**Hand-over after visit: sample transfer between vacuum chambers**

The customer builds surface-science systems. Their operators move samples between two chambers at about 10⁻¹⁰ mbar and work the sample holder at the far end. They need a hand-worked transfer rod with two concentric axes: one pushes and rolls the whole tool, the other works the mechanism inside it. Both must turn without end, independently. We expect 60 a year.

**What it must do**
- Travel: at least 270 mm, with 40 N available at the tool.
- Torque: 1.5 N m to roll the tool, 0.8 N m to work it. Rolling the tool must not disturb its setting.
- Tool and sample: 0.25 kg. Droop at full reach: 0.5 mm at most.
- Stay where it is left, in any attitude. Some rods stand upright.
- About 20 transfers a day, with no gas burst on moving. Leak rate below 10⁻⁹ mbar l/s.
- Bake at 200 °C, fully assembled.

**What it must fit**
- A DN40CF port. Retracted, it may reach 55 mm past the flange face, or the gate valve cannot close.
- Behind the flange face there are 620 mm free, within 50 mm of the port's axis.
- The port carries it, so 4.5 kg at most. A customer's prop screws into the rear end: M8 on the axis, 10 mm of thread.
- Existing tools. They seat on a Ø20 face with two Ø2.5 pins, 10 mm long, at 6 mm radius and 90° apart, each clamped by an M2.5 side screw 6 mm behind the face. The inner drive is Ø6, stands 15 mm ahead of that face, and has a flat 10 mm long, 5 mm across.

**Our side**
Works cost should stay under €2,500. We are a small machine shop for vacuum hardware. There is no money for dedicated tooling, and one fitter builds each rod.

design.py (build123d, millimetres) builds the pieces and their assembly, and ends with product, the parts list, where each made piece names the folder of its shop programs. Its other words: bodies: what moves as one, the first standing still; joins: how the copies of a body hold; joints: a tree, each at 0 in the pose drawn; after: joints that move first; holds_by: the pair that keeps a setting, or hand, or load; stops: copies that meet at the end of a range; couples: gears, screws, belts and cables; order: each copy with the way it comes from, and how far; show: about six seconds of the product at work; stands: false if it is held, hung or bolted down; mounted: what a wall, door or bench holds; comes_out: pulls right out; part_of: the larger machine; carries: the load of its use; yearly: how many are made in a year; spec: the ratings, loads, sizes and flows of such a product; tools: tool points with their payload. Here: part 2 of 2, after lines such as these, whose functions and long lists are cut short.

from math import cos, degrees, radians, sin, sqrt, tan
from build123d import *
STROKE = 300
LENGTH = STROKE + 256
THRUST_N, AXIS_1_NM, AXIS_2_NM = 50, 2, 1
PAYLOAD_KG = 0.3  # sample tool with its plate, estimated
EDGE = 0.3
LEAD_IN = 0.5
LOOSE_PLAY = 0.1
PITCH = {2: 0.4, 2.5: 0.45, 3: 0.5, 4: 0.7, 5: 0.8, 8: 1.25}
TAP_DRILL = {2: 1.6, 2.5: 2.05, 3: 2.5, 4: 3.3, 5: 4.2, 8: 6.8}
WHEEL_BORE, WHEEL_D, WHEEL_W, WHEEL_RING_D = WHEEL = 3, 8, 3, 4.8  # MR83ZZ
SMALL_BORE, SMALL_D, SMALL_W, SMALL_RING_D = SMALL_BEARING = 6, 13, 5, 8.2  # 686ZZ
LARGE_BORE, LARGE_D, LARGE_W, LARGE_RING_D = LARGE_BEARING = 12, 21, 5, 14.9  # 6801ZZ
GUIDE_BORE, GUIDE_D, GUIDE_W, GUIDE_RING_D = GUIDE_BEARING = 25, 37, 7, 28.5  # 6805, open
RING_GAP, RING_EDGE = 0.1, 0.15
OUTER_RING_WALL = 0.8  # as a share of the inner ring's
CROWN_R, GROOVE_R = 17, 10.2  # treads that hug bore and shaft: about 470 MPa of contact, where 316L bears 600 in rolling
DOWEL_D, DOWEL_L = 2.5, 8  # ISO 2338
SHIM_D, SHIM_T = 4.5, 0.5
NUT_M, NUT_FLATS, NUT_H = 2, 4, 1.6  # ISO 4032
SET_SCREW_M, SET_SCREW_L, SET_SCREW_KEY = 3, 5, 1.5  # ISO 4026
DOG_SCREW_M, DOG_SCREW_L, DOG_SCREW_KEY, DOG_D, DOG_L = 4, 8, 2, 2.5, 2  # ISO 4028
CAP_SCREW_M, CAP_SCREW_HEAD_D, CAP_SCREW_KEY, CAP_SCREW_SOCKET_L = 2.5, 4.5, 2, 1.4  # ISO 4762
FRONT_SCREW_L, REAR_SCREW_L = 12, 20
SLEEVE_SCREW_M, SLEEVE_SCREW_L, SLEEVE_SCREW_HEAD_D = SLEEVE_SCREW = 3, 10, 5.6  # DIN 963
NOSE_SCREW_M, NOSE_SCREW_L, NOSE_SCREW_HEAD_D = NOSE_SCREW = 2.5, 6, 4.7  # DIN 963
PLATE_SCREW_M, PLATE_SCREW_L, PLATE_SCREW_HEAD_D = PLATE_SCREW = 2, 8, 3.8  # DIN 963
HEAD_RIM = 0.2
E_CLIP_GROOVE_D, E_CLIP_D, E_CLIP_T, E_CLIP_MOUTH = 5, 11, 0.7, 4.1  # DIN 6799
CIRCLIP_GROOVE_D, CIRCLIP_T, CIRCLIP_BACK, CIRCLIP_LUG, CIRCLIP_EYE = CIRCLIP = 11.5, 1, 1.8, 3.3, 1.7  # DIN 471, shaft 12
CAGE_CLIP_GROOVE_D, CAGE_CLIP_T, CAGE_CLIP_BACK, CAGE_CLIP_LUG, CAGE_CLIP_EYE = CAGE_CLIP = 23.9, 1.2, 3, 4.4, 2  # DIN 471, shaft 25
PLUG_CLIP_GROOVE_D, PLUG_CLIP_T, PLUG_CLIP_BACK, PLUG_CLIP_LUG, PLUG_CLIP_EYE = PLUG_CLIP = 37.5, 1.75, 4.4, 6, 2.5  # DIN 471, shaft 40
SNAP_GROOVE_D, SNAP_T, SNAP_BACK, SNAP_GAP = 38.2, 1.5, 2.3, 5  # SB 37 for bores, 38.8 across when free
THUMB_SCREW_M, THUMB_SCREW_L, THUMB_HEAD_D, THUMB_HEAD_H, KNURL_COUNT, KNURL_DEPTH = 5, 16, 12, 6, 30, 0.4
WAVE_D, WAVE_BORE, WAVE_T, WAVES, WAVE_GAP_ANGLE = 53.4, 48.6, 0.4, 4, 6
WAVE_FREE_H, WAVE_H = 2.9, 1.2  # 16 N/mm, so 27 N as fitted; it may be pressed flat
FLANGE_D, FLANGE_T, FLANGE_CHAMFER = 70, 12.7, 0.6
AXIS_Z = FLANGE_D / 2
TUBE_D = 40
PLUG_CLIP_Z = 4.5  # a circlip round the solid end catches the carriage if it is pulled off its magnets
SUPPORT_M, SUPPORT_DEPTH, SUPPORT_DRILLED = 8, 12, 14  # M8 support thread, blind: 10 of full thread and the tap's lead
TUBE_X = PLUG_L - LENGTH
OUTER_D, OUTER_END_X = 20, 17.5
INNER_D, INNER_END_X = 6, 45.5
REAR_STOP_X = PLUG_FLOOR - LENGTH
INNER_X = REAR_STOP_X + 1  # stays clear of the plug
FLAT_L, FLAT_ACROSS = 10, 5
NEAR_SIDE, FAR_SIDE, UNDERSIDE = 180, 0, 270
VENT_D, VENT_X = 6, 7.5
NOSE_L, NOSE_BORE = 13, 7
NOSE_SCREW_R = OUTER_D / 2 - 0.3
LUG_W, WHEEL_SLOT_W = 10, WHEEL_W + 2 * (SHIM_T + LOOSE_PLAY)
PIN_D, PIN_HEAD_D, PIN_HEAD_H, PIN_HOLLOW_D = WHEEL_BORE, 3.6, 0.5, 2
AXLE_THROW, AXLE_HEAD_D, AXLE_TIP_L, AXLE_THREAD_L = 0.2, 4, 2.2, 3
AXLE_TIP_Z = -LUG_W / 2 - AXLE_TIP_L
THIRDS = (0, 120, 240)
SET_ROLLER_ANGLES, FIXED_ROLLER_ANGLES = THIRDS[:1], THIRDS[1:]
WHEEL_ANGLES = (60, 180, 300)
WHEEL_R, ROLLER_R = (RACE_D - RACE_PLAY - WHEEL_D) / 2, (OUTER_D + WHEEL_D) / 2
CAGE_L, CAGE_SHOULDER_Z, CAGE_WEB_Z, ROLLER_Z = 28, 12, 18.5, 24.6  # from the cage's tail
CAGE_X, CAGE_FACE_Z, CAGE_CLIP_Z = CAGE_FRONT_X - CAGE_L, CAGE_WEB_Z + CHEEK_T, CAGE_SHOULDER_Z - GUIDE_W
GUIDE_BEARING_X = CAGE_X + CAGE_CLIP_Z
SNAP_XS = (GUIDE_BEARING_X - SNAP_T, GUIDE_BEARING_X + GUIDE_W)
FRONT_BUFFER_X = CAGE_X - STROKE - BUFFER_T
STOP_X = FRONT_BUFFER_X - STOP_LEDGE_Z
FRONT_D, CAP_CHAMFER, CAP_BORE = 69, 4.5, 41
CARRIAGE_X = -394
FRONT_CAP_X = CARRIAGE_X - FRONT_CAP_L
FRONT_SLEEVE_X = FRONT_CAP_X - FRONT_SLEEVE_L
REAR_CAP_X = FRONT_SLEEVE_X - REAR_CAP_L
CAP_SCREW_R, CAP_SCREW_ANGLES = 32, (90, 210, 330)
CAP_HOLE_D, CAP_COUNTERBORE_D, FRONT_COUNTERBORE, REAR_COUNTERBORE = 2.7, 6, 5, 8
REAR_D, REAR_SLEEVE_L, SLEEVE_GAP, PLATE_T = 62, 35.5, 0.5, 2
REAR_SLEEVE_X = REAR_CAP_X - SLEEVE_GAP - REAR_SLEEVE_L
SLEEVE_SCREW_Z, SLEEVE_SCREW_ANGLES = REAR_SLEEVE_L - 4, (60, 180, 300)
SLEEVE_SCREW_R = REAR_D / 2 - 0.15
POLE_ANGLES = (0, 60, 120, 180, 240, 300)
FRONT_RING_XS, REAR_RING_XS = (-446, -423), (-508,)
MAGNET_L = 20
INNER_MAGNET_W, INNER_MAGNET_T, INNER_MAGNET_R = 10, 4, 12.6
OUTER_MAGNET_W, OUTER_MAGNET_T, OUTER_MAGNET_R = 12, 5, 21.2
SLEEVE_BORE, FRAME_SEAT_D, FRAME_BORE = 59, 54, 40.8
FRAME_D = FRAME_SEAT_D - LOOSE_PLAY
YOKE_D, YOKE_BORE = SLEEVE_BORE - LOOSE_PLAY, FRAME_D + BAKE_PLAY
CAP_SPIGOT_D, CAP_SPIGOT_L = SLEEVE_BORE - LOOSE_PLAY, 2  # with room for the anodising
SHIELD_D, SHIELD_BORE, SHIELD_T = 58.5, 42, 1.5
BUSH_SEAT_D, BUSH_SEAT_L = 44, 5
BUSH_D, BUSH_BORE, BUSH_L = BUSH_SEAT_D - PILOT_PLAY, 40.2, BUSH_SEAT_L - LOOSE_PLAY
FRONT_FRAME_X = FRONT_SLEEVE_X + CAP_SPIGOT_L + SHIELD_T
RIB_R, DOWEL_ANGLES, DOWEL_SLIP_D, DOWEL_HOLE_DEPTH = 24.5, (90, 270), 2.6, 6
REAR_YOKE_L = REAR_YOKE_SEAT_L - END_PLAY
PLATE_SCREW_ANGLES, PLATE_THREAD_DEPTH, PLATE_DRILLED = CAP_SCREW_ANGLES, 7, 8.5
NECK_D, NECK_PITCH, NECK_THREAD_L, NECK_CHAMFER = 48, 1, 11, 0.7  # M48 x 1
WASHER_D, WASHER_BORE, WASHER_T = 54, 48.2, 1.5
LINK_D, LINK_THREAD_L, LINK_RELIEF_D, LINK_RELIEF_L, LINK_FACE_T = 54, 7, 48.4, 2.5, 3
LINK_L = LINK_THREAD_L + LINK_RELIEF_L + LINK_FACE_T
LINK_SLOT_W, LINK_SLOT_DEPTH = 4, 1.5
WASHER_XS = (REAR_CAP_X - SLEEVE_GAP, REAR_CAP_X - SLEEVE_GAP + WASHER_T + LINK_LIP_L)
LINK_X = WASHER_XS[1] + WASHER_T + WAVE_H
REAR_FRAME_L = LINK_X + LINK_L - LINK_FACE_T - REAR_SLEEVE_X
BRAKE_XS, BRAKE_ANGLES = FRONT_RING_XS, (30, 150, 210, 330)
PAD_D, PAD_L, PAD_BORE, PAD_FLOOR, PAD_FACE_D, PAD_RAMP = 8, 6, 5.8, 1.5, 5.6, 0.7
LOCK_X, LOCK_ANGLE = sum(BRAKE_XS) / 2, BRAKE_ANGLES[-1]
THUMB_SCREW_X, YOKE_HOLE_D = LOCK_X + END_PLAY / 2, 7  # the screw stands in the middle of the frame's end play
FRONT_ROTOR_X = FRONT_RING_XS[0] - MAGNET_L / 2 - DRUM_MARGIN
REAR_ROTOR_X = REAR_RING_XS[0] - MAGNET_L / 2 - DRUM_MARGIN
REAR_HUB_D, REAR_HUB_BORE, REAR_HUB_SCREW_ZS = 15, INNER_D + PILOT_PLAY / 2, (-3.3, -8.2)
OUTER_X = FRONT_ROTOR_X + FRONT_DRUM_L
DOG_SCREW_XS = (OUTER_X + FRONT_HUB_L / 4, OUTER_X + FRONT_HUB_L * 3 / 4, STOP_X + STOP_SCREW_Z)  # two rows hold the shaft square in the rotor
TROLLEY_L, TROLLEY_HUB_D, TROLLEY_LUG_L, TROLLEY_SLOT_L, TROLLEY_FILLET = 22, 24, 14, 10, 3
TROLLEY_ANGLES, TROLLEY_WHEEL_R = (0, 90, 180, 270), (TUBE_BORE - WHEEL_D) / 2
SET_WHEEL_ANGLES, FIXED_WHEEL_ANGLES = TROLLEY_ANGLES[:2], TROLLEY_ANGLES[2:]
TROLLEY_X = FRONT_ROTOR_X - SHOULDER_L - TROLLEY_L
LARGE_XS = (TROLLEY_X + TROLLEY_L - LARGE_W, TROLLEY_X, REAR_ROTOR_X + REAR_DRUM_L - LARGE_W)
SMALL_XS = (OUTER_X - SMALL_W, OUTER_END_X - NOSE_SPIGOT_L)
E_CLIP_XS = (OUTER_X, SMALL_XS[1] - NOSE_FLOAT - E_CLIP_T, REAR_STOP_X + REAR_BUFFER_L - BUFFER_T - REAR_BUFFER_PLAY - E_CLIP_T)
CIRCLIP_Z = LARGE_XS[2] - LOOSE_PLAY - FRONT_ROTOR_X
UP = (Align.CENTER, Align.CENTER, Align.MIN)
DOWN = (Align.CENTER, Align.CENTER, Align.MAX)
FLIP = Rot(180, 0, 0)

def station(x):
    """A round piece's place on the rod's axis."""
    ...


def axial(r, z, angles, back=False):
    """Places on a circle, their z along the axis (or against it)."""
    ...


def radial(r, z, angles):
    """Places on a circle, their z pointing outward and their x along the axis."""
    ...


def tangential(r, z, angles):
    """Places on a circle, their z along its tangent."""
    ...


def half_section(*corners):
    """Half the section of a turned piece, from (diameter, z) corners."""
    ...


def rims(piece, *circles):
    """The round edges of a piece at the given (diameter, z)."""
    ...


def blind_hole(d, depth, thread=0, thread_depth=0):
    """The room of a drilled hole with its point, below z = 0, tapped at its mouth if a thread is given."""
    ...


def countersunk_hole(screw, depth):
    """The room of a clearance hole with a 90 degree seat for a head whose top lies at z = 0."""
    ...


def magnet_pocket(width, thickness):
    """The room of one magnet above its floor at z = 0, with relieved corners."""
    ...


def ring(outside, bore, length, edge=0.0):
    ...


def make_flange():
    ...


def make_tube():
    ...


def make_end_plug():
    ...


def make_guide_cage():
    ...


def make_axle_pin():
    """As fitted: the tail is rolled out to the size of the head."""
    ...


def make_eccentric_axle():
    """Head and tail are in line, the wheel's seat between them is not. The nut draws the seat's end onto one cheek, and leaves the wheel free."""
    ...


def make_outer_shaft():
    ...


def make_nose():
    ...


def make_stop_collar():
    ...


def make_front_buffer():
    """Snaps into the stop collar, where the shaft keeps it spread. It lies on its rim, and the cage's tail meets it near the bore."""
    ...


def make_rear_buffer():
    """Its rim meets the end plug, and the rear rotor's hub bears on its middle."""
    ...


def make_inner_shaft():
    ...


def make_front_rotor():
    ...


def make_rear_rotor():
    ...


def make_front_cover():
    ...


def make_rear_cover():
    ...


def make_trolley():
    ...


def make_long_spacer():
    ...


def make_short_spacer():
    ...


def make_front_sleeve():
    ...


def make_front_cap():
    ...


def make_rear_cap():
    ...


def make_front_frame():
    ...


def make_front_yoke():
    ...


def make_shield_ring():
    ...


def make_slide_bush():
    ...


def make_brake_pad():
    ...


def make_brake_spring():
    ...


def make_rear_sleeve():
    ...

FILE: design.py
def make_rear_frame():
    pocket = magnet_pocket(OUTER_MAGNET_W, OUTER_MAGNET_T)
    thread = blind_hole(TAP_DRILL[PLATE_SCREW_M], PLATE_DRILLED, PLATE_SCREW_M, PLATE_THREAD_DEPTH)
    with BuildPart() as frame:
        revolve(half_section(
            (BUSH_SEAT_D, 0), (FRAME_D, 0), (FRAME_D, REAR_SLEEVE_L), (NECK_D, REAR_SLEEVE_L), (NECK_D, REAR_FRAME_L),
            (BUSH_SEAT_D, REAR_FRAME_L), (BUSH_SEAT_D, REAR_FRAME_L - BUSH_SEAT_L), (FRAME_BORE, REAR_FRAME_L - BUSH_SEAT_L),
            (FRAME_BORE, BUSH_SEAT_L), (BUSH_SEAT_D, BUSH_SEAT_L)), Axis.Z)
        chamfer(rims(frame, (BUSH_SEAT_D, 0), (FRAME_D, 0), (FRAME_D, REAR_SLEEVE_L), (BUSH_SEAT_D, REAR_FRAME_L)), EDGE)
        chamfer(rims(frame, (NECK_D, REAR_FRAME_L)), NECK_CHAMFER)
        with Locations(radial(OUTER_MAGNET_R, REAR_RING_XS[0] - REAR_SLEEVE_X, POLE_ANGLES)):
            add(pocket, mode=Mode.SUBTRACT)
        with Locations(radial(0, SLEEVE_SCREW_Z, SLEEVE_SCREW_ANGLES)):
            Cylinder(SLEEVE_SCREW_M / 2, FRAME_D, align=UP, mode=Mode.SUBTRACT)
        with Locations(axial(RIB_R, 0, PLATE_SCREW_ANGLES, back=True)):
            add(thread, mode=Mode.SUBTRACT)
    return frame.part


def make_rear_yoke():
    return ring(YOKE_D, YOKE_BORE, REAR_YOKE_L, EDGE)


def make_end_plate():
    seat = countersunk_hole(PLATE_SCREW, PLATE_SCREW_L)
    with BuildPart() as plate:
        Cylinder(REAR_D / 2, PLATE_T, align=UP)
        Hole(CAP_BORE / 2)
        chamfer(rims(plate, (REAR_D, 0), (CAP_BORE, 0)), EDGE)
        with Locations(axial(RIB_R, 0, PLATE_SCREW_ANGLES, back=True)):
            add(seat, mode=Mode.SUBTRACT)
    return plate.part


def make_link_ring():
    """Ties the two sleeves together. It is screwed tight on the neck's end, which sets the wave spring's height."""
    floor = LINK_L - LINK_FACE_T
    with BuildPart() as link:
        revolve(half_section((NECK_D, 0), (LINK_D, 0), (LINK_D, LINK_L), (CAP_BORE, LINK_L), (CAP_BORE, floor),
                             (LINK_RELIEF_D, floor), (LINK_RELIEF_D, LINK_THREAD_L), (NECK_D, LINK_THREAD_L)), Axis.Z)
        chamfer(rims(link, (LINK_D, 0), (LINK_D, LINK_L)), EDGE)
        with Locations((0, 0, LINK_L)):  # slots for the face spanner
            Box(2 * LINK_D, LINK_SLOT_W, LINK_SLOT_DEPTH, align=DOWN, mode=Mode.SUBTRACT)
    return link.part


def make_thrust_washer():
    return ring(WASHER_D, WASHER_BORE, WASHER_T)


# ---- Bought parts

def make_magnet(width, thickness):
    with BuildPart() as magnet:
        Box(MAGNET_L, width, thickness, align=UP)
        chamfer(magnet.edges().filter_by(Axis.X), RING_EDGE)
    return magnet.part


def make_inner_ring(bore, outside, width, ring_d):
    with BuildPart() as inner:
        Cylinder(ring_d / 2, width, align=UP)
        Hole(bore / 2)
        chamfer(rims(inner, (bore, 0), (bore, width)), RING_EDGE)
    return inner.part


def make_outer_ring(bore, outside, width, ring_d):
    """The outer ring with balls, retainer and shields, which lie below its faces."""
    with BuildPart() as outer:
        Cylinder(outside / 2, width, align=UP)
        chamfer(outer.edges().filter_by(GeomType.CIRCLE), RING_EDGE)
        Hole((ring_d + RING_GAP) / 2)
        with Locations((0, 0, 0), (0, 0, width)):
            Cylinder((outside - OUTER_RING_WALL * (ring_d - bore)) / 2, 2 * EDGE, mode=Mode.SUBTRACT)
    return outer.part


def make_profiled_ring(bore, outside, width, ring_d, tread_r):
    """An outer ring whose tread is crowned or, if the radius is negative, grooved."""
    inside, edge = (ring_d + RING_GAP) / 2, outside / 2 - tread_r * (1 - sqrt(1 - (width / 2 / tread_r) ** 2))
    with BuildPart() as outer:
        with BuildSketch(Plane.XZ):
            with BuildLine():
                Polyline((edge, 0), (inside, 0), (inside, width), (edge, width))
                ThreePointArc((edge, width), (outside / 2, width / 2), (edge, 0))
            make_face()
        revolve(axis=Axis.Z)
        with Locations((0, 0, 0), (0, 0, width)):
            Cylinder((outside - OUTER_RING_WALL * (ring_d - bore)) / 2, 2 * EDGE, mode=Mode.SUBTRACT)
    return outer.part


def make_dowel():
    with BuildPart() as dowel:
        Cylinder(DOWEL_D / 2, DOWEL_L, align=UP)
        chamfer(dowel.edges().filter_by(GeomType.CIRCLE), DOWEL_D / 10)
    return dowel.part


def make_shim():
    return ring(SHIM_D, PIN_D + LOOSE_PLAY, SHIM_T)


def hexagon(across_flats, z):
    with BuildSketch(Plane.XY.offset(z)) as socket:
        RegularPolygon(across_flats / 2, 6, major_radius=False)
    return socket.sketch


def make_nut():
    with BuildPart() as nut:
        extrude(hexagon(NUT_FLATS, 0), amount=NUT_H)
        Hole(NUT_M / 2)
    return nut.part


def make_wave_spring():
    """One open turn of flat wire, at its fitted height."""
    steps, rise = 16 * WAVES, (WAVE_H - WAVE_T) / 2
    angles = [radians(WAVE_GAP_ANGLE / 2 + (360 - WAVE_GAP_ANGLE) * k / steps) for k in range(steps + 1)]
    edges = [Edge.make_spline([Vector(d / 2 * cos(a), d / 2 * sin(a), rise * (1 + cos(WAVES * a))) for a in angles]) for d in (WAVE_BORE, WAVE_D)]
    with BuildPart() as spring:
        add(Solid.extrude(Face.make_surface_from_curves(*edges), (0, 0, WAVE_T)))
    return spring.part


def make_cap_screw(length):
    with BuildPart() as screw:
        Cylinder(CAP_SCREW_HEAD_D / 2, CAP_SCREW_M, align=UP)
        Cylinder(CAP_SCREW_M / 2, length, align=DOWN)
        chamfer(rims(screw, (CAP_SCREW_HEAD_D, CAP_SCREW_M), (CAP_SCREW_M, -length)), CAP_SCREW_M / 10)
        extrude(hexagon(CAP_SCREW_KEY, CAP_SCREW_M), amount=-CAP_SCREW_SOCKET_L, mode=Mode.SUBTRACT)
    return screw.part


def make_set_screw():
    with BuildPart() as screw:
        Cylinder(SET_SCREW_M / 2, SET_SCREW_L, align=DOWN)
        chamfer(rims(screw, (SET_SCREW_M, -SET_SCREW_L)), LEAD_IN)
        extrude(hexagon(SET_SCREW_KEY, 0), amount=-SET_SCREW_KEY, mode=Mode.SUBTRACT)
    return screw.part


def make_dog_screw():
    with BuildPart() as screw:
        Cylinder(DOG_SCREW_M / 2, DOG_SCREW_L - DOG_L, align=DOWN)
        chamfer(rims(screw, (DOG_SCREW_M, DOG_L - DOG_SCREW_L)), EDGE)
        Cylinder(DOG_D / 2, DOG_SCREW_L, align=DOWN)
        extrude(hexagon(DOG_SCREW_KEY, 0), amount=-DOG_SCREW_KEY, mode=Mode.SUBTRACT)
    return screw.part


def make_thumb_screw():
    with BuildPart() as screw:
        Cylinder(THUMB_HEAD_D / 2, THUMB_HEAD_H, align=UP)
        Cylinder(THUMB_SCREW_M / 2, THUMB_SCREW_L, align=DOWN)
        chamfer(rims(screw, (THUMB_HEAD_D, 0), (THUMB_HEAD_D, THUMB_HEAD_H), (THUMB_SCREW_M, -THUMB_SCREW_L)), LEAD_IN)
        with BuildSketch():
            with PolarLocations(THUMB_HEAD_D / 2, KNURL_COUNT):
                RegularPolygon(KNURL_DEPTH, 4)
        extrude(amount=THUMB_HEAD_H, mode=Mode.SUBTRACT)
    return screw.part


def make_slotted_screw(m, length, head_d):
    with BuildPart() as screw:
        revolve(half_section((0, 0), (head_d, 0), (head_d, -HEAD_RIM), (m, -head_height(m, head_d)), (m, -length), (0, -length)), Axis.Z)
        chamfer(rims(screw, (m, -length)), m / 10)
        Box(m / 4, 2 * head_d, m / 4, align=DOWN, mode=Mode.SUBTRACT)
    return screw.part


def head_height(m, head_d):
    return HEAD_RIM + (head_d - m) / 2


def make_e_clip():
    with BuildPart() as clip:
        with BuildSketch():
            Circle(E_CLIP_D / 2)
            Circle(E_CLIP_GROOVE_D / 2, mode=Mode.SUBTRACT)
            Rectangle(E_CLIP_D, E_CLIP_MOUTH, align=(Align.MIN, Align.CENTER), mode=Mode.SUBTRACT)
        extrude(amount=E_CLIP_T)
    return clip.part


def make_circlip(groove_d, thickness, back, lug, eye):
    lug_r = (groove_d + lug) / 2
    lug_angle = degrees((lug + thickness) / 2 / lug_r)
    with BuildPart() as clip:
        with BuildSketch():
            Circle(groove_d / 2 + back)
            with Locations(axial(lug_r, 0, (-lug_angle, lug_angle))):
                Circle(lug / 2 - RING_GAP)
                Circle(eye / 2, mode=Mode.SUBTRACT)
            Circle(groove_d / 2, mode=Mode.SUBTRACT)
            Rectangle(groove_d, thickness, align=(Align.MIN, Align.CENTER), mode=Mode.SUBTRACT)
        extrude(amount=thickness)
    return clip.part


def make_snap_ring():
    """Flat wire on edge. Its ends are cut back toward the rim, so that a pick gets behind them."""
    inside = SNAP_GROOVE_D / 2 - SNAP_BACK
    with BuildPart() as snap:
        with BuildSketch():
            Circle(SNAP_GROOVE_D / 2)
            Circle(inside, mode=Mode.SUBTRACT)
            with Locations((inside - SNAP_GAP / 2, 0)):
                Rectangle(inside, inside, rotation=-45, align=(Align.MIN, Align.MIN), mode=Mode.SUBTRACT)
        extrude(amount=SNAP_T)
    return snap.part


# ---- Places of the repeated parts

AXLES = [*(station(CAGE_X) * place for place in axial(WHEEL_R, CAGE_WEB_Z + LUG_W / 2, WHEEL_ANGLES)),
         *(station(CAGE_X) * place for place in tangential(ROLLER_R, ROLLER_Z, SET_ROLLER_ANGLES)),
         *(station(TROLLEY_X) * place for place in tangential(TROLLEY_WHEEL_R, TROLLEY_L / 2, SET_WHEEL_ANGLES))]
PINS = [*(station(CAGE_X) * place for place in tangential(ROLLER_R, ROLLER_Z, FIXED_ROLLER_ANGLES)),
        *(station(TROLLEY_X) * place for place in tangential(TROLLEY_WHEEL_R, TROLLEY_L / 2, FIXED_WHEEL_ANGLES))]
AXLE_SEATS = [place * Pos(0, AXLE_THROW, 0) for place in AXLES]  # each stands in the middle of its adjustment
CAGE_WHEELS, ROLLERS, TROLLEY_WHEELS = AXLE_SEATS[:3], AXLE_SEATS[3:4] + PINS[:2], AXLE_SEATS[4:] + PINS[2:]
NUTS = [place * Pos(0, 0, -LUG_W / 2) * FLIP * Rot(0, 0, 30) for place in AXLES]
WHEEL_SIDE = Pos(0, 0, -WHEEL_W / 2)
SHIMS = [place * Pos(0, 0, z) for place in CAGE_WHEELS + ROLLERS + TROLLEY_WHEELS for z in (-WHEEL_W / 2 - SHIM_T, WHEEL_W / 2)]
INNER_MAGNETS = [station(x) * place for x in FRONT_RING_XS + REAR_RING_XS for place in radial(INNER_MAGNET_R, 0, POLE_ANGLES)]
OUTER_MAGNETS = [station(x) * place for x in FRONT_RING_XS + REAR_RING_XS for place in radial(OUTER_MAGNET_R, 0, POLE_ANGLES)]
BRAKES = [station(x) * place for x in BRAKE_XS for place in radial(TUBE_D / 2, 0, BRAKE_ANGLES)]
LOCK_PAD = station(LOCK_X) * radial(TUBE_D / 2, 0, [LOCK_ANGLE])[0]
PADS = [*BRAKES, LOCK_PAD]
THUMB_SCREW_PLACE = station(THUMB_SCREW_X) * radial(TUBE_D / 2 + PAD_FLOOR + THUMB_SCREW_L, 0, [LOCK_ANGLE])[0]
DOG_SCREWS = [station(x) * place for x in DOG_SCREW_XS for place in radial(OUTER_D / 2 - DOG_L + DOG_SCREW_L, 0, THIRDS)]
SET_SCREWS = [station(REAR_ROTOR_X) * radial(FLAT_ACROSS - INNER_D / 2 + SET_SCREW_L, z, [NEAR_SIDE])[0] for z in REAR_HUB_SCREW_ZS]
SLEEVE_SCREWS = [station(REAR_SLEEVE_X) * place for place in radial(SLEEVE_SCREW_R, SLEEVE_SCREW_Z, SLEEVE_SCREW_ANGLES)]
NOSE_SCREW_PLACE = station(VENT_X) * radial(NOSE_SCREW_R, 0, [FAR_SIDE])[0]
BUSH_XS = (FRONT_CAP_X - CAP_SPIGOT_L, FRONT_FRAME_X, REAR_SLEEVE_X + REAR_FRAME_L - BUSH_L, REAR_SLEEVE_X)

if __name__ == "__main__":
    wheel_inner, wheel_outer = make_inner_ring(*WHEEL), make_outer_ring(*WHEEL)
    wheel_crowned, wheel_grooved = make_profiled_ring(*WHEEL, CROWN_R), make_profiled_ring(*WHEEL, -GROOVE_R)
    small_inner, small_outer = make_inner_ring(*SMALL_BEARING), make_outer_ring(*SMALL_BEARING)
    large_inner, large_outer = make_inner_ring(*LARGE_BEARING), make_outer_ring(*LARGE_BEARING)
    inner_magnet, outer_magnet = make_magnet(INNER_MAGNET_W, INNER_MAGNET_T), make_magnet(OUTER_MAGNET_W, OUTER_MAGNET_T)
    pin, dowel, shim, e_clip = make_axle_pin(), make_dowel(), make_shim(), make_e_clip()
    axle, nut, snap_ring = make_eccentric_axle(), make_nut(), make_snap_ring()
    set_screw, dog_screw = make_set_screw(), make_dog_screw()
    front_screw, rear_screw = make_cap_screw(FRONT_SCREW_L), make_cap_screw(REAR_SCREW_L)
    sleeve_screw, plate_screw = make_slotted_screw(*SLEEVE_SCREW), make_slotted_screw(*PLATE_SCREW)
    bush, thrust_washer, pad, spring = make_slide_bush(), make_thrust_washer(), make_brake_pad(), make_brake_spring()
    assembly = Compound(children=[
        station(0) * make_flange(),  # Flange-1
        station(TUBE_X) * make_tube(),  # Tube-1
        station(-LENGTH) * make_end_plug(),  # End plug-1
        station(PLUG_CLIP_Z - LENGTH) * make_circlip(*PLUG_CLIP),  # Plug circlip-1
        *[station(x) * snap_ring for x in SNAP_XS],  # Snap ring
        station(GUIDE_BEARING_X) * make_inner_ring(*GUIDE_BEARING),  # Guide bearing inner ring-1
        station(GUIDE_BEARING_X) * make_outer_ring(*GUIDE_BEARING),  # Guide bearing outer ring-1
        station(GUIDE_BEARING_X - CAGE_CLIP_T) * make_circlip(*CAGE_CLIP),  # Cage circlip-1
        station(CAGE_X) * make_guide_cage(),  # Guide cage-1
        *[place * WHEEL_SIDE * wheel_inner for place in CAGE_WHEELS],  # Cage wheel inner ring
        *[place * WHEEL_SIDE * wheel_outer for place in CAGE_WHEELS],  # Cage wheel outer ring
        *[place * WHEEL_SIDE * wheel_inner for place in ROLLERS],  # Guide roller inner ring
        *[place * WHEEL_SIDE * wheel_grooved for place in ROLLERS],  # Guide roller outer ring
        station(TROLLEY_X) * make_trolley(),  # Trolley-1
        *[place * WHEEL_SIDE * wheel_inner for place in TROLLEY_WHEELS],  # Trolley wheel inner ring
        *[place * WHEEL_SIDE * wheel_crowned for place in TROLLEY_WHEELS],  # Trolley wheel outer ring
        *[place * pin for place in PINS],  # Axle pin
        *[place * axle for place in AXLES],  # Eccentric axle
        *[place * nut for place in NUTS],  # Axle nut
        *[place * shim for place in SHIMS],  # Shim washer
        station(OUTER_X) * make_outer_shaft(),  # Outer shaft-1
        station(OUTER_END_X) * make_nose(),  # Nose-1
        NOSE_SCREW_PLACE * make_slotted_screw(*NOSE_SCREW),  # Nose screw-1
        station(STOP_X) * make_stop_collar(),  # Stop collar-1
        station(FRONT_BUFFER_X) * make_front_buffer(),  # Front buffer-1
        station(FRONT_ROTOR_X) * make_front_rotor(),  # Front rotor-1
        station(FRONT_ROTOR_X) * make_front_cover(),  # Front rotor cover-1
        station(INNER_X) * make_inner_shaft(),  # Inner shaft-1
        station(REAR_ROTOR_X) * make_rear_rotor(),  # Rear rotor-1
        station(REAR_ROTOR_X) * make_rear_cover(),  # Rear rotor cover-1
        station(REAR_STOP_X) * make_rear_buffer(),  # Rear buffer-1
        *[place * inner_magnet for place in INNER_MAGNETS],  # Inner magnet
        *[place * dog_screw for place in DOG_SCREWS],  # Dog screw
        *[place * set_screw for place in SET_SCREWS],  # Set screw
        *[station(x) * large_inner for x in LARGE_XS],  # Journal bearing inner ring
        *[station(x) * large_outer for x in LARGE_XS],  # Journal bearing outer ring
        station(LARGE_XS[1] + LARGE_W) * make_long_spacer(),  # Long spacer-1
        station(LARGE_XS[2] + LARGE_W) * make_short_spacer(),  # Short spacer-1
        station(FRONT_ROTOR_X + CIRCLIP_Z - CIRCLIP_T) * make_circlip(*CIRCLIP),  # Circlip-1
        *[station(x) * small_inner for x in SMALL_XS],  # Shaft bearing inner ring
        *[station(x) * small_outer for x in SMALL_XS],  # Shaft bearing outer ring
        *[station(x) * e_clip for x in E_CLIP_XS],  # E-clip
        station(FRONT_CAP_X) * make_front_cap(),  # Front cap-1
        station(FRONT_SLEEVE_X) * make_front_sleeve(),  # Front sleeve-1
        station(REAR_CAP_X) * make_rear_cap(),  # Rear cap-1
        *[station(CARRIAGE_X) * place * front_screw for place in axial(CAP_SCREW_R, -FRONT_COUNTERBORE, CAP_SCREW_ANGLES)],  # Front cap screw
        *[station(REAR_CAP_X) * place * rear_screw for place in axial(CAP_SCREW_R, REAR_COUNTERBORE, CAP_SCREW_ANGLES, back=True)],  # Rear cap screw
        station(FRONT_FRAME_X) * make_front_frame(),  # Front magnet frame-1
        station(FRONT_FRAME_X) * make_front_yoke(),  # Front yoke-1
        station(FRONT_FRAME_X - SHIELD_T) * make_shield_ring(),  # Shield ring-1
        *[station(FRONT_CAP_X) * place * dowel for place in axial(RIB_R, -CAP_SPIGOT_L - DOWEL_L / 2, DOWEL_ANGLES)],  # Dowel
        *[place * outer_magnet for place in OUTER_MAGNETS],  # Outer magnet
        *[station(x) * bush for x in BUSH_XS],  # Slide bush
        *[place * pad for place in PADS],  # Brake pad
        *[place * Pos(0, 0, PAD_FLOOR) * spring for place in BRAKES],  # Brake spring
        THUMB_SCREW_PLACE * make_thumb_screw(),  # Thumb screw-1
        station(REAR_SLEEVE_X) * make_rear_sleeve(),  # Rear sleeve-1
        station(REAR_SLEEVE_X) * make_rear_frame(),  # Rear magnet frame-1
        station(REAR_SLEEVE_X) * make_rear_yoke(),  # Rear yoke-1
        station(REAR_SLEEVE_X - PLATE_T) * make_end_plate(),  # End plate-1
        *[place * sleeve_screw for place in SLEEVE_SCREWS],  # Sleeve screw
        *[station(REAR_SLEEVE_X) * place * plate_screw for place in axial(RIB_R, -PLATE_T, PLATE_SCREW_ANGLES, back=True)],  # Plate screw
        *[station(x) * thrust_washer for x in WASHER_XS],  # Thrust washer
        station(LINK_X - WAVE_H) * make_wave_spring(),  # Wave spring-1
        station(LINK_X) * make_link_ring(),  # Link ring-1
    ])


# ---- The product

def copies(name, first, last):
    return [f"{name}-{n}" for n in range(first, last + 1)]


def both_rings(name, n):
    return [f"{name} inner ring-{n}", f"{name} outer ring-{n}"]


def triple(vector):
    return [round(v, 5) + 0.0 for v in vector]


def z_way(place):
    return triple(place.z_axis.direction)


def made(folder, material, finish, **more):
    return {"folder": folder, "material": material, "finish": finish, **more}


def stainless(name, **more):
    return {"bought": name, "material": "stainless steel 316", "finish": "stainless steel", **more}


def thread(male, d, pitch, z0, z1):
    return [{"male": male, "d": d, "pitch": pitch, "from": [0, 0, z0], "to": [0, 0, z1]}]


def slotted(screw, **more):
    m, length, head_d = screw
    return stainless(f"slotted countersunk screw DIN 963 M{m}x{length} A4-70", threads=thread(True, m, PITCH[m], -head_height(m, head_d), -length), **more)


def put(names, way, travel):
    return {"put": [names] if isinstance(names, str) else names, "from": way, "travel": travel}


def put_each(name, places, first, last, travel):
    """Copies that each go in along their own z."""
    return [put(f"{name}-{n}", z_way(places[n - 1]), travel) for n in range(first, last + 1)]


def slot_wheels(name, places, first_shim, axles, pins):
    """Each wheel goes into its slot between two shims; then its eccentric axle is pushed through and takes a nut, or its pin is riveted."""
    fixings = [*([put(f"Eccentric axle-{k}", z_way(AXLES[k - 1]), 25), put(f"Axle nut-{k}", z_way(NUTS[k - 1]), 15)] for k in axles),
               *([put(f"Axle pin-{k}", z_way(PINS[k - 1]), 25)] for k in pins)]
    steps = []
    for n, (place, fixing) in enumerate(zip(places, fixings)):
        shim, outward = first_shim + 2 * n, triple(place.x_axis.direction)
        steps += [put(copies("Shim washer", shim, shim + 1), outward, 12), put(both_rings(name, n + 1), outward, 12), *fixing]
    return steps


FRONT, BACK = [1, 0, 0], [-1, 0, 0]
ROLLING = degrees(2 / WHEEL_D)  # a wheel's turn for each millimetre of stroke
LOCK_OPEN = 180  # half a turn of the thumb screw frees the carriage
WIDTH = FLANGE_D / 2 + (THUMB_SCREW_PLACE * Pos(0, THUMB_HEAD_D / 2, THUMB_HEAD_H)).position.Y  # over the thumb screw
ON_AXIS = {"at": [0, 0, AXIS_Z], "axis": FRONT}
SS, BRIGHT = "stainless steel 316L", "stainless steel"
ALUMINIUM, BLACK = "aluminium 6061-T6", "black anodised"
IRON, NICKEL, BLACK_NICKEL = "mild steel S235", "nickel", "#303032 nickel"
SPRING_STEEL = "stainless spring steel 301"
PEEK_BEIGE = "#c8b89a plastic"
# All bearings are of 440C with ceramic balls, and run on a dry film of tungsten disulphide. The small ones have contactless steel shields;
# the guide bearing is open, and the tube is pumped between its balls
DRY = {"material": "stainless steel 440C", "finish": BRIGHT}
SILVERED = {"finish": "silver"}  # plated threads do not gall in the vacuum
MAGNET = {"material": "magnet SmCo", "finish": "steel"}
WHEEL_SETS = (("Cage wheel", CAGE_WHEELS, "guide"), ("Guide roller", ROLLERS, "guide"), ("Trolley wheel", TROLLEY_WHEELS, "trolley"))

product = {
    "name": "Dual concentric axis transfer rod, DN40CF, 300 mm stroke",
    "yearly": 60,
    "pieces": {
        "Flange": made("flange", "stainless steel 316LN", BRIGHT),
        "Tube": made("tube", SS, BRIGHT),
        "End plug": made("end_plug", SS, BRIGHT, threads=thread(False, SUPPORT_M, PITCH[SUPPORT_M], 0, SUPPORT_DEPTH)),
        "Guide cage": made("guide_cage", SS, BRIGHT),
        "Axle pin": made("axle_pin", SS, BRIGHT, set=True),
        "Eccentric axle": made("eccentric_axle", SS, BRIGHT, threads=thread(True, NUT_M, PITCH[NUT_M], AXLE_TIP_Z, AXLE_TIP_Z + AXLE_THREAD_L)),
        "Front buffer": made("front_buffer", "PEEK", PEEK_BEIGE),
        "Rear buffer": made("rear_buffer", "PEEK", PEEK_BEIGE),
        "Trolley": made("trolley", SS, BRIGHT),
        "Outer shaft": made("outer_shaft", SS, BRIGHT),
        "Nose": made("nose", SS, BRIGHT),
        "Stop collar": made("stop_collar", SS, BRIGHT),
        "Inner shaft": made("inner_shaft", SS, BRIGHT),
        "Front rotor": made("front_rotor", "stainless steel 430", BRIGHT),
        "Rear rotor": made("rear_rotor", "stainless steel 430", BRIGHT),
        "Front rotor cover": made("front_cover", SS, BRIGHT, set=True),
        "Rear rotor cover": made("rear_cover", SS, BRIGHT, set=True),
        "Long spacer": made("long_spacer", SS, BRIGHT),
        "Short spacer": made("short_spacer", SS, BRIGHT),
        "Front cap": made("front_cap", ALUMINIUM, BLACK),
        "Front sleeve": made("front_sleeve", ALUMINIUM, BLACK),
        "Rear cap": made("rear_cap", ALUMINIUM, BLACK),
        "Rear sleeve": made("rear_sleeve", ALUMINIUM, BLACK),
        "Front magnet frame": made("front_frame", ALUMINIUM, "aluminium"),
        "Rear magnet frame": made("rear_frame", ALUMINIUM, "aluminium", threads=thread(True, NECK_D, NECK_PITCH, REAR_FRAME_L, REAR_FRAME_L - NECK_THREAD_L)),
        "Front yoke": made("front_yoke", IRON, NICKEL),
        "Rear yoke": made("rear_yoke", IRON, NICKEL),
        "Shield ring": made("shield_ring", IRON, NICKEL),
        "End plate": made("end_plate", IRON, BLACK_NICKEL),
        "Link ring": made("link_ring", "stainless steel 304", BRIGHT, threads=thread(False, NECK_D, NECK_PITCH, 0, LINK_THREAD_L)),
        "Slide bush": made("slide_bush", "PEEK", PEEK_BEIGE),
        "Thrust washer": made("thrust_washer", "PEEK", PEEK_BEIGE),
        "Brake pad": made("brake_pad", "PEEK", PEEK_BEIGE),
        "Brake spring": made("brake_spring", SPRING_STEEL, BRIGHT),
        "Inner magnet": {"bought": f"Sm2Co17 block magnet {MAGNET_L} x {INNER_MAGNET_W} x {INNER_MAGNET_T}, 350 C, nickel plated for vacuum", "grams": 6.7, **MAGNET},
        "Outer magnet": {"bought": f"Sm2Co17 block magnet {MAGNET_L} x {OUTER_MAGNET_W} x {OUTER_MAGNET_T}, 350 C", "grams": 10.1, **MAGNET},
        **{f"Cage wheel {part} ring": {"bought": "miniature ball bearing MR83ZZ, 3 x 8 x 3, dry", **DRY} for part in ("inner", "outer")},
        **{f"Guide roller {part} ring": {"bought": "miniature ball bearing with grooved outer ring, 3 x 8 x 3, dry", **DRY} for part in ("inner", "outer")},
        **{f"Trolley wheel {part} ring": {"bought": "miniature ball bearing with crowned outer ring, 3 x 8 x 3, dry", **DRY} for part in ("inner", "outer")},
        **{f"Journal bearing {part} ring": {"bought": "BEARING 6801", **DRY} for part in ("inner", "outer")},
        **{f"Shaft bearing {part} ring": {"bought": "BEARING 686", **DRY} for part in ("inner", "outer")},
        **{f"Guide bearing {part} ring": {"bought": "BEARING 6805", **DRY} for part in ("inner", "outer")},
        "Axle nut": stainless(f"ISO4032 M{NUT_M}", **SILVERED),
        "Dowel": stainless(f"ISO2338 {DOWEL_D}x{DOWEL_L}"),
        "Shim washer": stainless(f"inner-ring shim washer {PIN_D} x {SHIM_D} x {SHIM_T}"),
        "Set screw": stainless(f"ISO4026 M{SET_SCREW_M}x{SET_SCREW_L}", **SILVERED),
        "Dog screw": stainless(f"set screw with dog point ISO 4028 M{DOG_SCREW_M}x{DOG_SCREW_L} A4", **SILVERED,
                               threads=thread(True, DOG_SCREW_M, PITCH[DOG_SCREW_M], 0, DOG_L - DOG_SCREW_L)),
        "Front cap screw": stainless(f"ISO4762 M{CAP_SCREW_M}x{FRONT_SCREW_L}"),
        "Rear cap screw": stainless(f"ISO4762 M{CAP_SCREW_M}x{REAR_SCREW_L}"),
        "Sleeve screw": slotted(SLEEVE_SCREW),
        "Nose screw": slotted(NOSE_SCREW, **SILVERED),
        "Plate screw": slotted(PLATE_SCREW),
        "Thumb screw": stainless(f"knurled thumb screw M{THUMB_SCREW_M}x{THUMB_SCREW_L} A4, head {THUMB_HEAD_D} x {THUMB_HEAD_H}",
                                 threads=thread(True, THUMB_SCREW_M, PITCH[THUMB_SCREW_M], 0, -THUMB_SCREW_L)),
        "Snap ring": stainless(f"snap ring (circlip) SB {GUIDE_D} for a {GUIDE_D} bore", material=SPRING_STEEL, flexible=True),
        "E-clip": stainless(f"DIN6799 {E_CLIP_GROOVE_D}", material=SPRING_STEEL, flexible=True),
        "Circlip": stainless("circlip DIN 471 for a 12 shaft", material=SPRING_STEEL, flexible=True),
        "Cage circlip": stainless("circlip DIN 471 for a 25 shaft", material=SPRING_STEEL, flexible=True),
        "Plug circlip": stainless("circlip DIN 471 for a 40 shaft", material=SPRING_STEEL, flexible=True),
        "Wave spring": stainless(f"wave spring washer {WAVE_D} x {WAVE_BORE} x {WAVE_T}, {WAVES} waves, free height {WAVE_FREE_H}",
                                 material=SPRING_STEEL, flexible=True),
    },

    # A sleeve and its rotor never touch: their magnets couple them with a lag, and slip on overload. Each pair stands as one body
    "bodies": {
        "envelope": ["Flange-1", "Tube-1", "End plug-1", "Plug circlip-1", *copies("Snap ring", 1, 2), "Guide bearing outer ring-1"],
        "guide": ["Guide cage-1", "Guide bearing inner ring-1", "Cage circlip-1", *copies("Cage wheel inner ring", 1, 3),
                  *copies("Guide roller inner ring", 1, 3), *copies("Eccentric axle", 1, 4), *copies("Axle nut", 1, 4),
                  *copies("Axle pin", 1, 2), *copies("Shim washer", 1, 12)],
        "trolley": ["Trolley-1", *copies("Trolley wheel inner ring", 1, 4), *copies("Eccentric axle", 5, 6), *copies("Axle nut", 5, 6),
                    *copies("Axle pin", 3, 4), *copies("Shim washer", 13, 20), *copies("Journal bearing outer ring", 1, 2)],
        "outer axis": ["Outer shaft-1", "Nose-1", "Nose screw-1", "Stop collar-1", "Front buffer-1", "Front rotor-1", "Front rotor cover-1",
                       *copies("Inner magnet", 1, 12), *copies("Dog screw", 1, 9), *copies("Journal bearing inner ring", 1, 3),
                       "Long spacer-1", "Short spacer-1", "Circlip-1", *copies("Shaft bearing outer ring", 1, 2),
                       "Front cap-1", "Front sleeve-1", "Rear cap-1", *copies("Front cap screw", 1, 3), *copies("Rear cap screw", 1, 3),
                       "Front magnet frame-1", "Front yoke-1", "Shield ring-1", *copies("Dowel", 1, 2),
                       *copies("Outer magnet", 1, 12), *copies("Slide bush", 1, 2), *copies("Brake pad", 1, 9), *copies("Brake spring", 1, 8)],
        "thumb screw": ["Thumb screw-1"],
        "inner axis": ["Inner shaft-1", "Rear rotor-1", "Rear rotor cover-1", *copies("Inner magnet", 13, 18), *copies("Set screw", 1, 2),
                       "Journal bearing outer ring-3", *copies("Shaft bearing inner ring", 1, 2), *copies("E-clip", 1, 3), "Rear buffer-1",
                       "Rear sleeve-1", "Rear magnet frame-1", "Rear yoke-1", "End plate-1", *copies("Sleeve screw", 1, 3),
                       *copies("Plate screw", 1, 3), *copies("Outer magnet", 13, 18), *copies("Slide bush", 3, 4),
                       *copies("Thrust washer", 1, 2), "Wave spring-1", "Link ring-1"],
        **{f"{name.lower()} {n}": [f"{name} outer ring-{n}"] for name, places, _ in WHEEL_SETS for n in range(1, len(places) + 1)},
    },
    # Set, dog and nose screws and the axles' nuts are locked by a punch mark, the carriage's fixed screws and link ring by a 340 C threadlocker;
    "joins": [
        # Both seams are square butts of equal walls, lined up by the orbital TIG head, fused right through (no crevice) and dressed flush
        ["Tube-1", "Flange-1", "weld"],
        ["End plug-1", "Tube-1", "weld"],
        *[[name, "Flange-1", "snap"] for name in copies("Snap ring", 1, 2)],
        ["Front rotor cover-1", "Front rotor-1", "stake"],
        ["Rear rotor cover-1", "Rear rotor-1", "stake"],
        ["Front buffer-1", "Stop collar-1", "snap"],
        ["Circlip-1", "Front rotor-1", "snap"],
        ["Cage circlip-1", "Guide cage-1", "snap"],
        ["Plug circlip-1", "End plug-1", "snap"],
        *[[name, "Inner shaft-1", "snap"] for name in copies("E-clip", 1, 3)],
        *[[f"Axle pin-{n}", "Guide cage-1" if n <= 2 else "Trolley-1", "stake"] for n in range(1, 5)],
        *[[name, "Front cap-1", "press"] for name in copies("Dowel", 1, 2)],  # also shut in between two blind holes
        *[[f"Inner magnet-{n}", "Front rotor-1" if n <= 12 else "Rear rotor-1", "magnet"] for n in range(1, 19)],
        *[[f"Outer magnet-{n}", f"Inner magnet-{n}", "magnet"] for n in (1, 13)],
    ],
    # Vacuum puts no thrust on the rod. Run in, at a friction of 0.25, the brake holds the stroke with 62 N, against 27 N of sliding weight
    # and payload, and axis 1 with 1.2 N m. Locked, at a friction of 0.2, they hold 150 N or 3 N m: an upright rod may be left so, and a stiff tool
    # is worked so. The wave spring clamps the rear cap's lip between the thrust washers with 0.35 N m: the rear sleeve goes round with the
    # front one and keeps the tool's setting.
    "joints": [
        {"name": "stroke", "type": "slide", "on": "envelope", "moves": "trolley", **ON_AXIS, "range": [0, STROKE],
         "after": {"lock": LOCK_OPEN}, "holds_by": ["Brake pad-1", "Tube-1"]},
        {"name": "axis 1", "type": "hinge", "on": "trolley", "moves": "outer axis", **ON_AXIS,
         "after": {"lock": LOCK_OPEN}, "holds_by": ["Brake pad-1", "Tube-1"]},
        {"name": "lock", "type": "screw", "on": "outer axis", "moves": "thumb screw", "at": triple(THUMB_SCREW_PLACE.position),
         "axis": z_way(THUMB_SCREW_PLACE), "pitch": PITCH[THUMB_SCREW_M],
         "range": [0, 360 * THUMB_SCREW_L / PITCH[THUMB_SCREW_M]], "comes_out": True},
        {"name": "axis 2", "type": "hinge", "on": "outer axis", "moves": "inner axis", **ON_AXIS, "holds_by": ["Thrust washer-2", "Rear cap-1"]},
        {"name": "guide", "type": "hinge", "on": "envelope", "moves": "guide", **ON_AXIS},
        *[{"name": f"{name.lower()} {n}", "type": "hinge", "on": carrier, "moves": f"{name.lower()} {n}", "at": triple(place.position), "axis": z_way(place)}
          for name, places, carrier in WHEEL_SETS for n, place in enumerate(places, 1)],
    ],
    "stops": [
        {"joint": "stroke", "at": 0, "between": ["Rear buffer-1", "End plug-1"]},
        {"joint": "stroke", "at": STROKE, "between": ["Front buffer-1", "Guide cage-1"]},  # they turn together, on the guide bearing
        {"joint": "lock", "at": 0, "between": ["Thumb screw-1", "Brake pad-9"]},
    ],
    "couples": [
        *[{"follows": f"trolley wheel {n}", "drive": "stroke", "between": [f"Trolley wheel outer ring-{n}", "Tube-1"], "friction": True,
           "ratio": -ROLLING} for n in range(1, 5)],
        *[{"follows": f"guide roller {n}", "drive": "stroke", "between": [f"Guide roller outer ring-{n}", "Outer shaft-1"], "friction": True,
           "ratio": ROLLING} for n in range(1, 4)],
        *[{"follows": f"cage wheel {n}", "drive": "guide", "between": [f"Cage wheel outer ring-{n}", "Flange-1"], "friction": True} for n in range(1, 4)],
    ],
    "order": [
        {"put": ["Flange-1"]},
        put("Tube-1", BACK, 20),
        put("End plug-1", BACK, 20),
        {"group": "rear rotor", "steps": [
            {"put": ["Rear rotor-1"]},
            *put_each("Inner magnet", INNER_MAGNETS, 13, 18, 10),
            put("Rear rotor cover-1", BACK, 50)]},
        {"group": "trolley", "steps": [
            {"put": ["Trolley-1"]},
            *slot_wheels("Trolley wheel", TROLLEY_WHEELS, 13, (5, 6), (3, 4)),  # set 0.04 under the tube's least bore, which the lock may flatten so much
            put(both_rings("Journal bearing", 1), FRONT, 10),
            put("Long spacer-1", BACK, 25),
            put(both_rings("Journal bearing", 2), BACK, 10)]},
        {"group": "inner shaft", "steps": [
            {"put": ["Inner shaft-1"]},
            put(copies("E-clip", 1, 2), [0, -1, 0], 12)]},
        {"group": "nose", "steps": [
            {"put": ["Nose-1"]},
            put(both_rings("Shaft bearing", 2), BACK, 10)]},
        {"group": "stop collar", "steps": [
            {"put": ["Stop collar-1"]},
            put("Front buffer-1", FRONT, 10)]},
        {"group": "shafts", "steps": [
            {"put": ["Front rotor-1"]},
            *put_each("Inner magnet", INNER_MAGNETS, 1, 12, 10),
            put("Front rotor cover-1", BACK, 100),
            put("@trolley", BACK, 45),
            put("Short spacer-1", BACK, 20),
            put(both_rings("Journal bearing", 3), BACK, 15),
            put("Circlip-1", BACK, 10),
            put(both_rings("Shaft bearing", 1), FRONT, 30),
            put("@inner shaft", FRONT, 160),
            put("@rear rotor", BACK, 55),  # pushed up until the inner shaft has no end play
            *put_each("Set screw", SET_SCREWS, 1, 2, 20),
            put("Rear buffer-1", BACK, 10),
            {"put": ["E-clip-3"], "path": [[0, -9, 0], [-10, 0, 0]]},
            put("Outer shaft-1", FRONT, 460),
            *put_each("Dog screw", DOG_SCREWS, 1, 6, 12),  # tightened in turn, with the shaft trued on a dial gauge
            put("@stop collar", FRONT, 400),
            *put_each("Dog screw", DOG_SCREWS, 7, 9, 12)]},
        put("@shafts", FRONT, 550),
        {"group": "guide", "steps": [
            {"put": ["Guide cage-1"]},
            *slot_wheels("Guide roller", ROLLERS, 7, (4,), (1, 2)),  # set on the rod's own shaft, to pass its thickest place
            put([f"Shim washer-{n}" for n in (1, 3, 5)], FRONT, 10),
            *[put(both_rings("Cage wheel", n), FRONT, 10) for n in (1, 2, 3)],
            put([f"Shim washer-{n}" for n in (2, 4, 6)], FRONT, 10),
            put(copies("Eccentric axle", 1, 3), FRONT, 20),
            put(copies("Axle nut", 1, 3), BACK, 20),  # the wheels are clocked from the cage's journal to the race's gauged size, less the play
            put("Snap ring-2", BACK, 20),
            put(both_rings("Guide bearing", 1), BACK, 20),
            put("Cage circlip-1", BACK, 10)]},
        put("Snap ring-1", FRONT, 75),
        put("@guide", FRONT, 80),  # prongs through the cage's notches push the front snap ring down the cone, until it springs into its groove
        put("@nose", FRONT, 60),
        put("Nose screw-1", z_way(NOSE_SCREW_PLACE), 12),
        {"group": "front cap", "steps": [
            {"put": ["Front cap-1"]},
            put(copies("Dowel", 1, 2), BACK, 10),
            put("Slide bush-1", BACK, 10)]},
        {"group": "front magnets", "steps": [
            {"put": ["Front magnet frame-1"]},
            *put_each("Outer magnet", OUTER_MAGNETS, 1, 12, 10),  # each frame is loaded on a steel mandrel, which draws the blocks onto their floors
            *put_each("Brake pad", PADS, 1, 9, 10),
            *put_each("Brake spring", BRAKES, 1, 8, 10),
            put("Front yoke-1", FRONT, 65),  # cone first, its hole over the lock's pad
            put("Slide bush-2", BACK, 10)]},
        {"group": "front housing", "steps": [
            {"put": ["Front sleeve-1"]},
            put("Rear cap-1", BACK, 10),
            put(copies("Rear cap screw", 1, 3), BACK, 35)]},
        {"group": "carriage", "steps": [
            {"put": ["Rear magnet frame-1"]},
            *put_each("Outer magnet", OUTER_MAGNETS, 13, 18, 10),
            put("Rear yoke-1", BACK, 35),
            put("Rear sleeve-1", FRONT, 60),
            *put_each("Sleeve screw", SLEEVE_SCREWS, 1, 3, 15),
            put("Slide bush-4", BACK, 10),
            put("End plate-1", BACK, 10),
            put(copies("Plate screw", 1, 3), BACK, 12),
            put("Slide bush-3", FRONT, 10),
            put("Thrust washer-1", FRONT, 25),
            put("@front housing", FRONT, 25),
            put("Thrust washer-2", FRONT, 80),
            put("Wave spring-1", FRONT, 80),
            put("Link ring-1", FRONT, 80),
            put("Shield ring-1", FRONT, 65),
            put("@front magnets", FRONT, 65),
            put("@front cap", FRONT, 15),
            put(copies("Front cap screw", 1, 3), FRONT, 20)]},
        put("@carriage", BACK, 170),  # the pads ride up the plug's chamfer; push on until all three magnet rings line up
        put("Plug circlip-1", BACK, 15),
        put("Thumb screw-1", z_way(THUMB_SCREW_PLACE), 20),
    ],
    # Unlock and reach in; roll the tool by the front sleeve; lock, and work it by the rear one; unlock, roll it back as it is set, and draw back.
    "show": [
        {"move": {"lock": LOCK_OPEN}, "seconds": 0.3},
        {"move": {"stroke": STROKE}, "seconds": 1.7},
        {"move": {"axis 1": 180, "guide": 180}, "seconds": 1},
        {"move": {"lock": 0}, "seconds": 0.3},
        {"move": {"axis 2": 180}, "seconds": 1},
        {"move": {"lock": LOCK_OPEN}, "seconds": 0.3},
        {"move": {"axis 1": 0, "guide": 0}, "seconds": 0.9},
        {"move": {"stroke": 0}, "seconds": 1.4},
    ],
    "tools": [{"on": "Nose-1", "at": [OUTER_END_X + NOSE_L, 0, AXIS_Z], "payload_kg": PAYLOAD_KG}],
    "carries": [{"on": ["Nose-1"], "newtons": 10 * PAYLOAD_KG}],
    "stands": False,
    "mounted": ["Flange-1"],
    "part_of": "ultra-high vacuum chamber",
    "spec": {
        "size": [LENGTH + INNER_END_X, round(WIDTH), FLANGE_D],
        "grams": 3800,
        "mates": [["Flange-1", "CF40 flange", [0, 0, AXIS_Z], FRONT], ["End plug-1", "M8"]],
        "vacuum": ["Flange-1", "Tube-1", "End plug-1"],
        # The made pieces and magnets in the vacuum; the bearings, clips and fasteners between them lie in it too
        "wetted": ["Flange-1", "Tube-1", "End plug-1", "Guide cage-1", "Trolley-1", "Outer shaft-1", "Nose-1", "Stop collar-1", "Inner shaft-1",
                   "Front rotor-1", "Rear rotor-1", "Front rotor cover-1", "Rear rotor cover-1", "Long spacer-1", "Short spacer-1",
                   "Front buffer-1", "Rear buffer-1", *copies("Axle pin", 1, 4),
                   *copies("Eccentric axle", 1, 6), *copies("Inner magnet", 1, 18)],
        "mbar": 1e-11,
        "bake_c": 230,
        "work": [{"drive": "stroke", "by": "hand", "out": "stroke", "travel": STROKE, "newtons": THRUST_N}],
        "loads": [{"joint": "stroke", "newtons": THRUST_N}, {"joint": "axis 1", "newton_metres": AXIS_1_NM}, {"joint": "axis 2", "newton_metres": AXIS_2_NM}],
    },
}
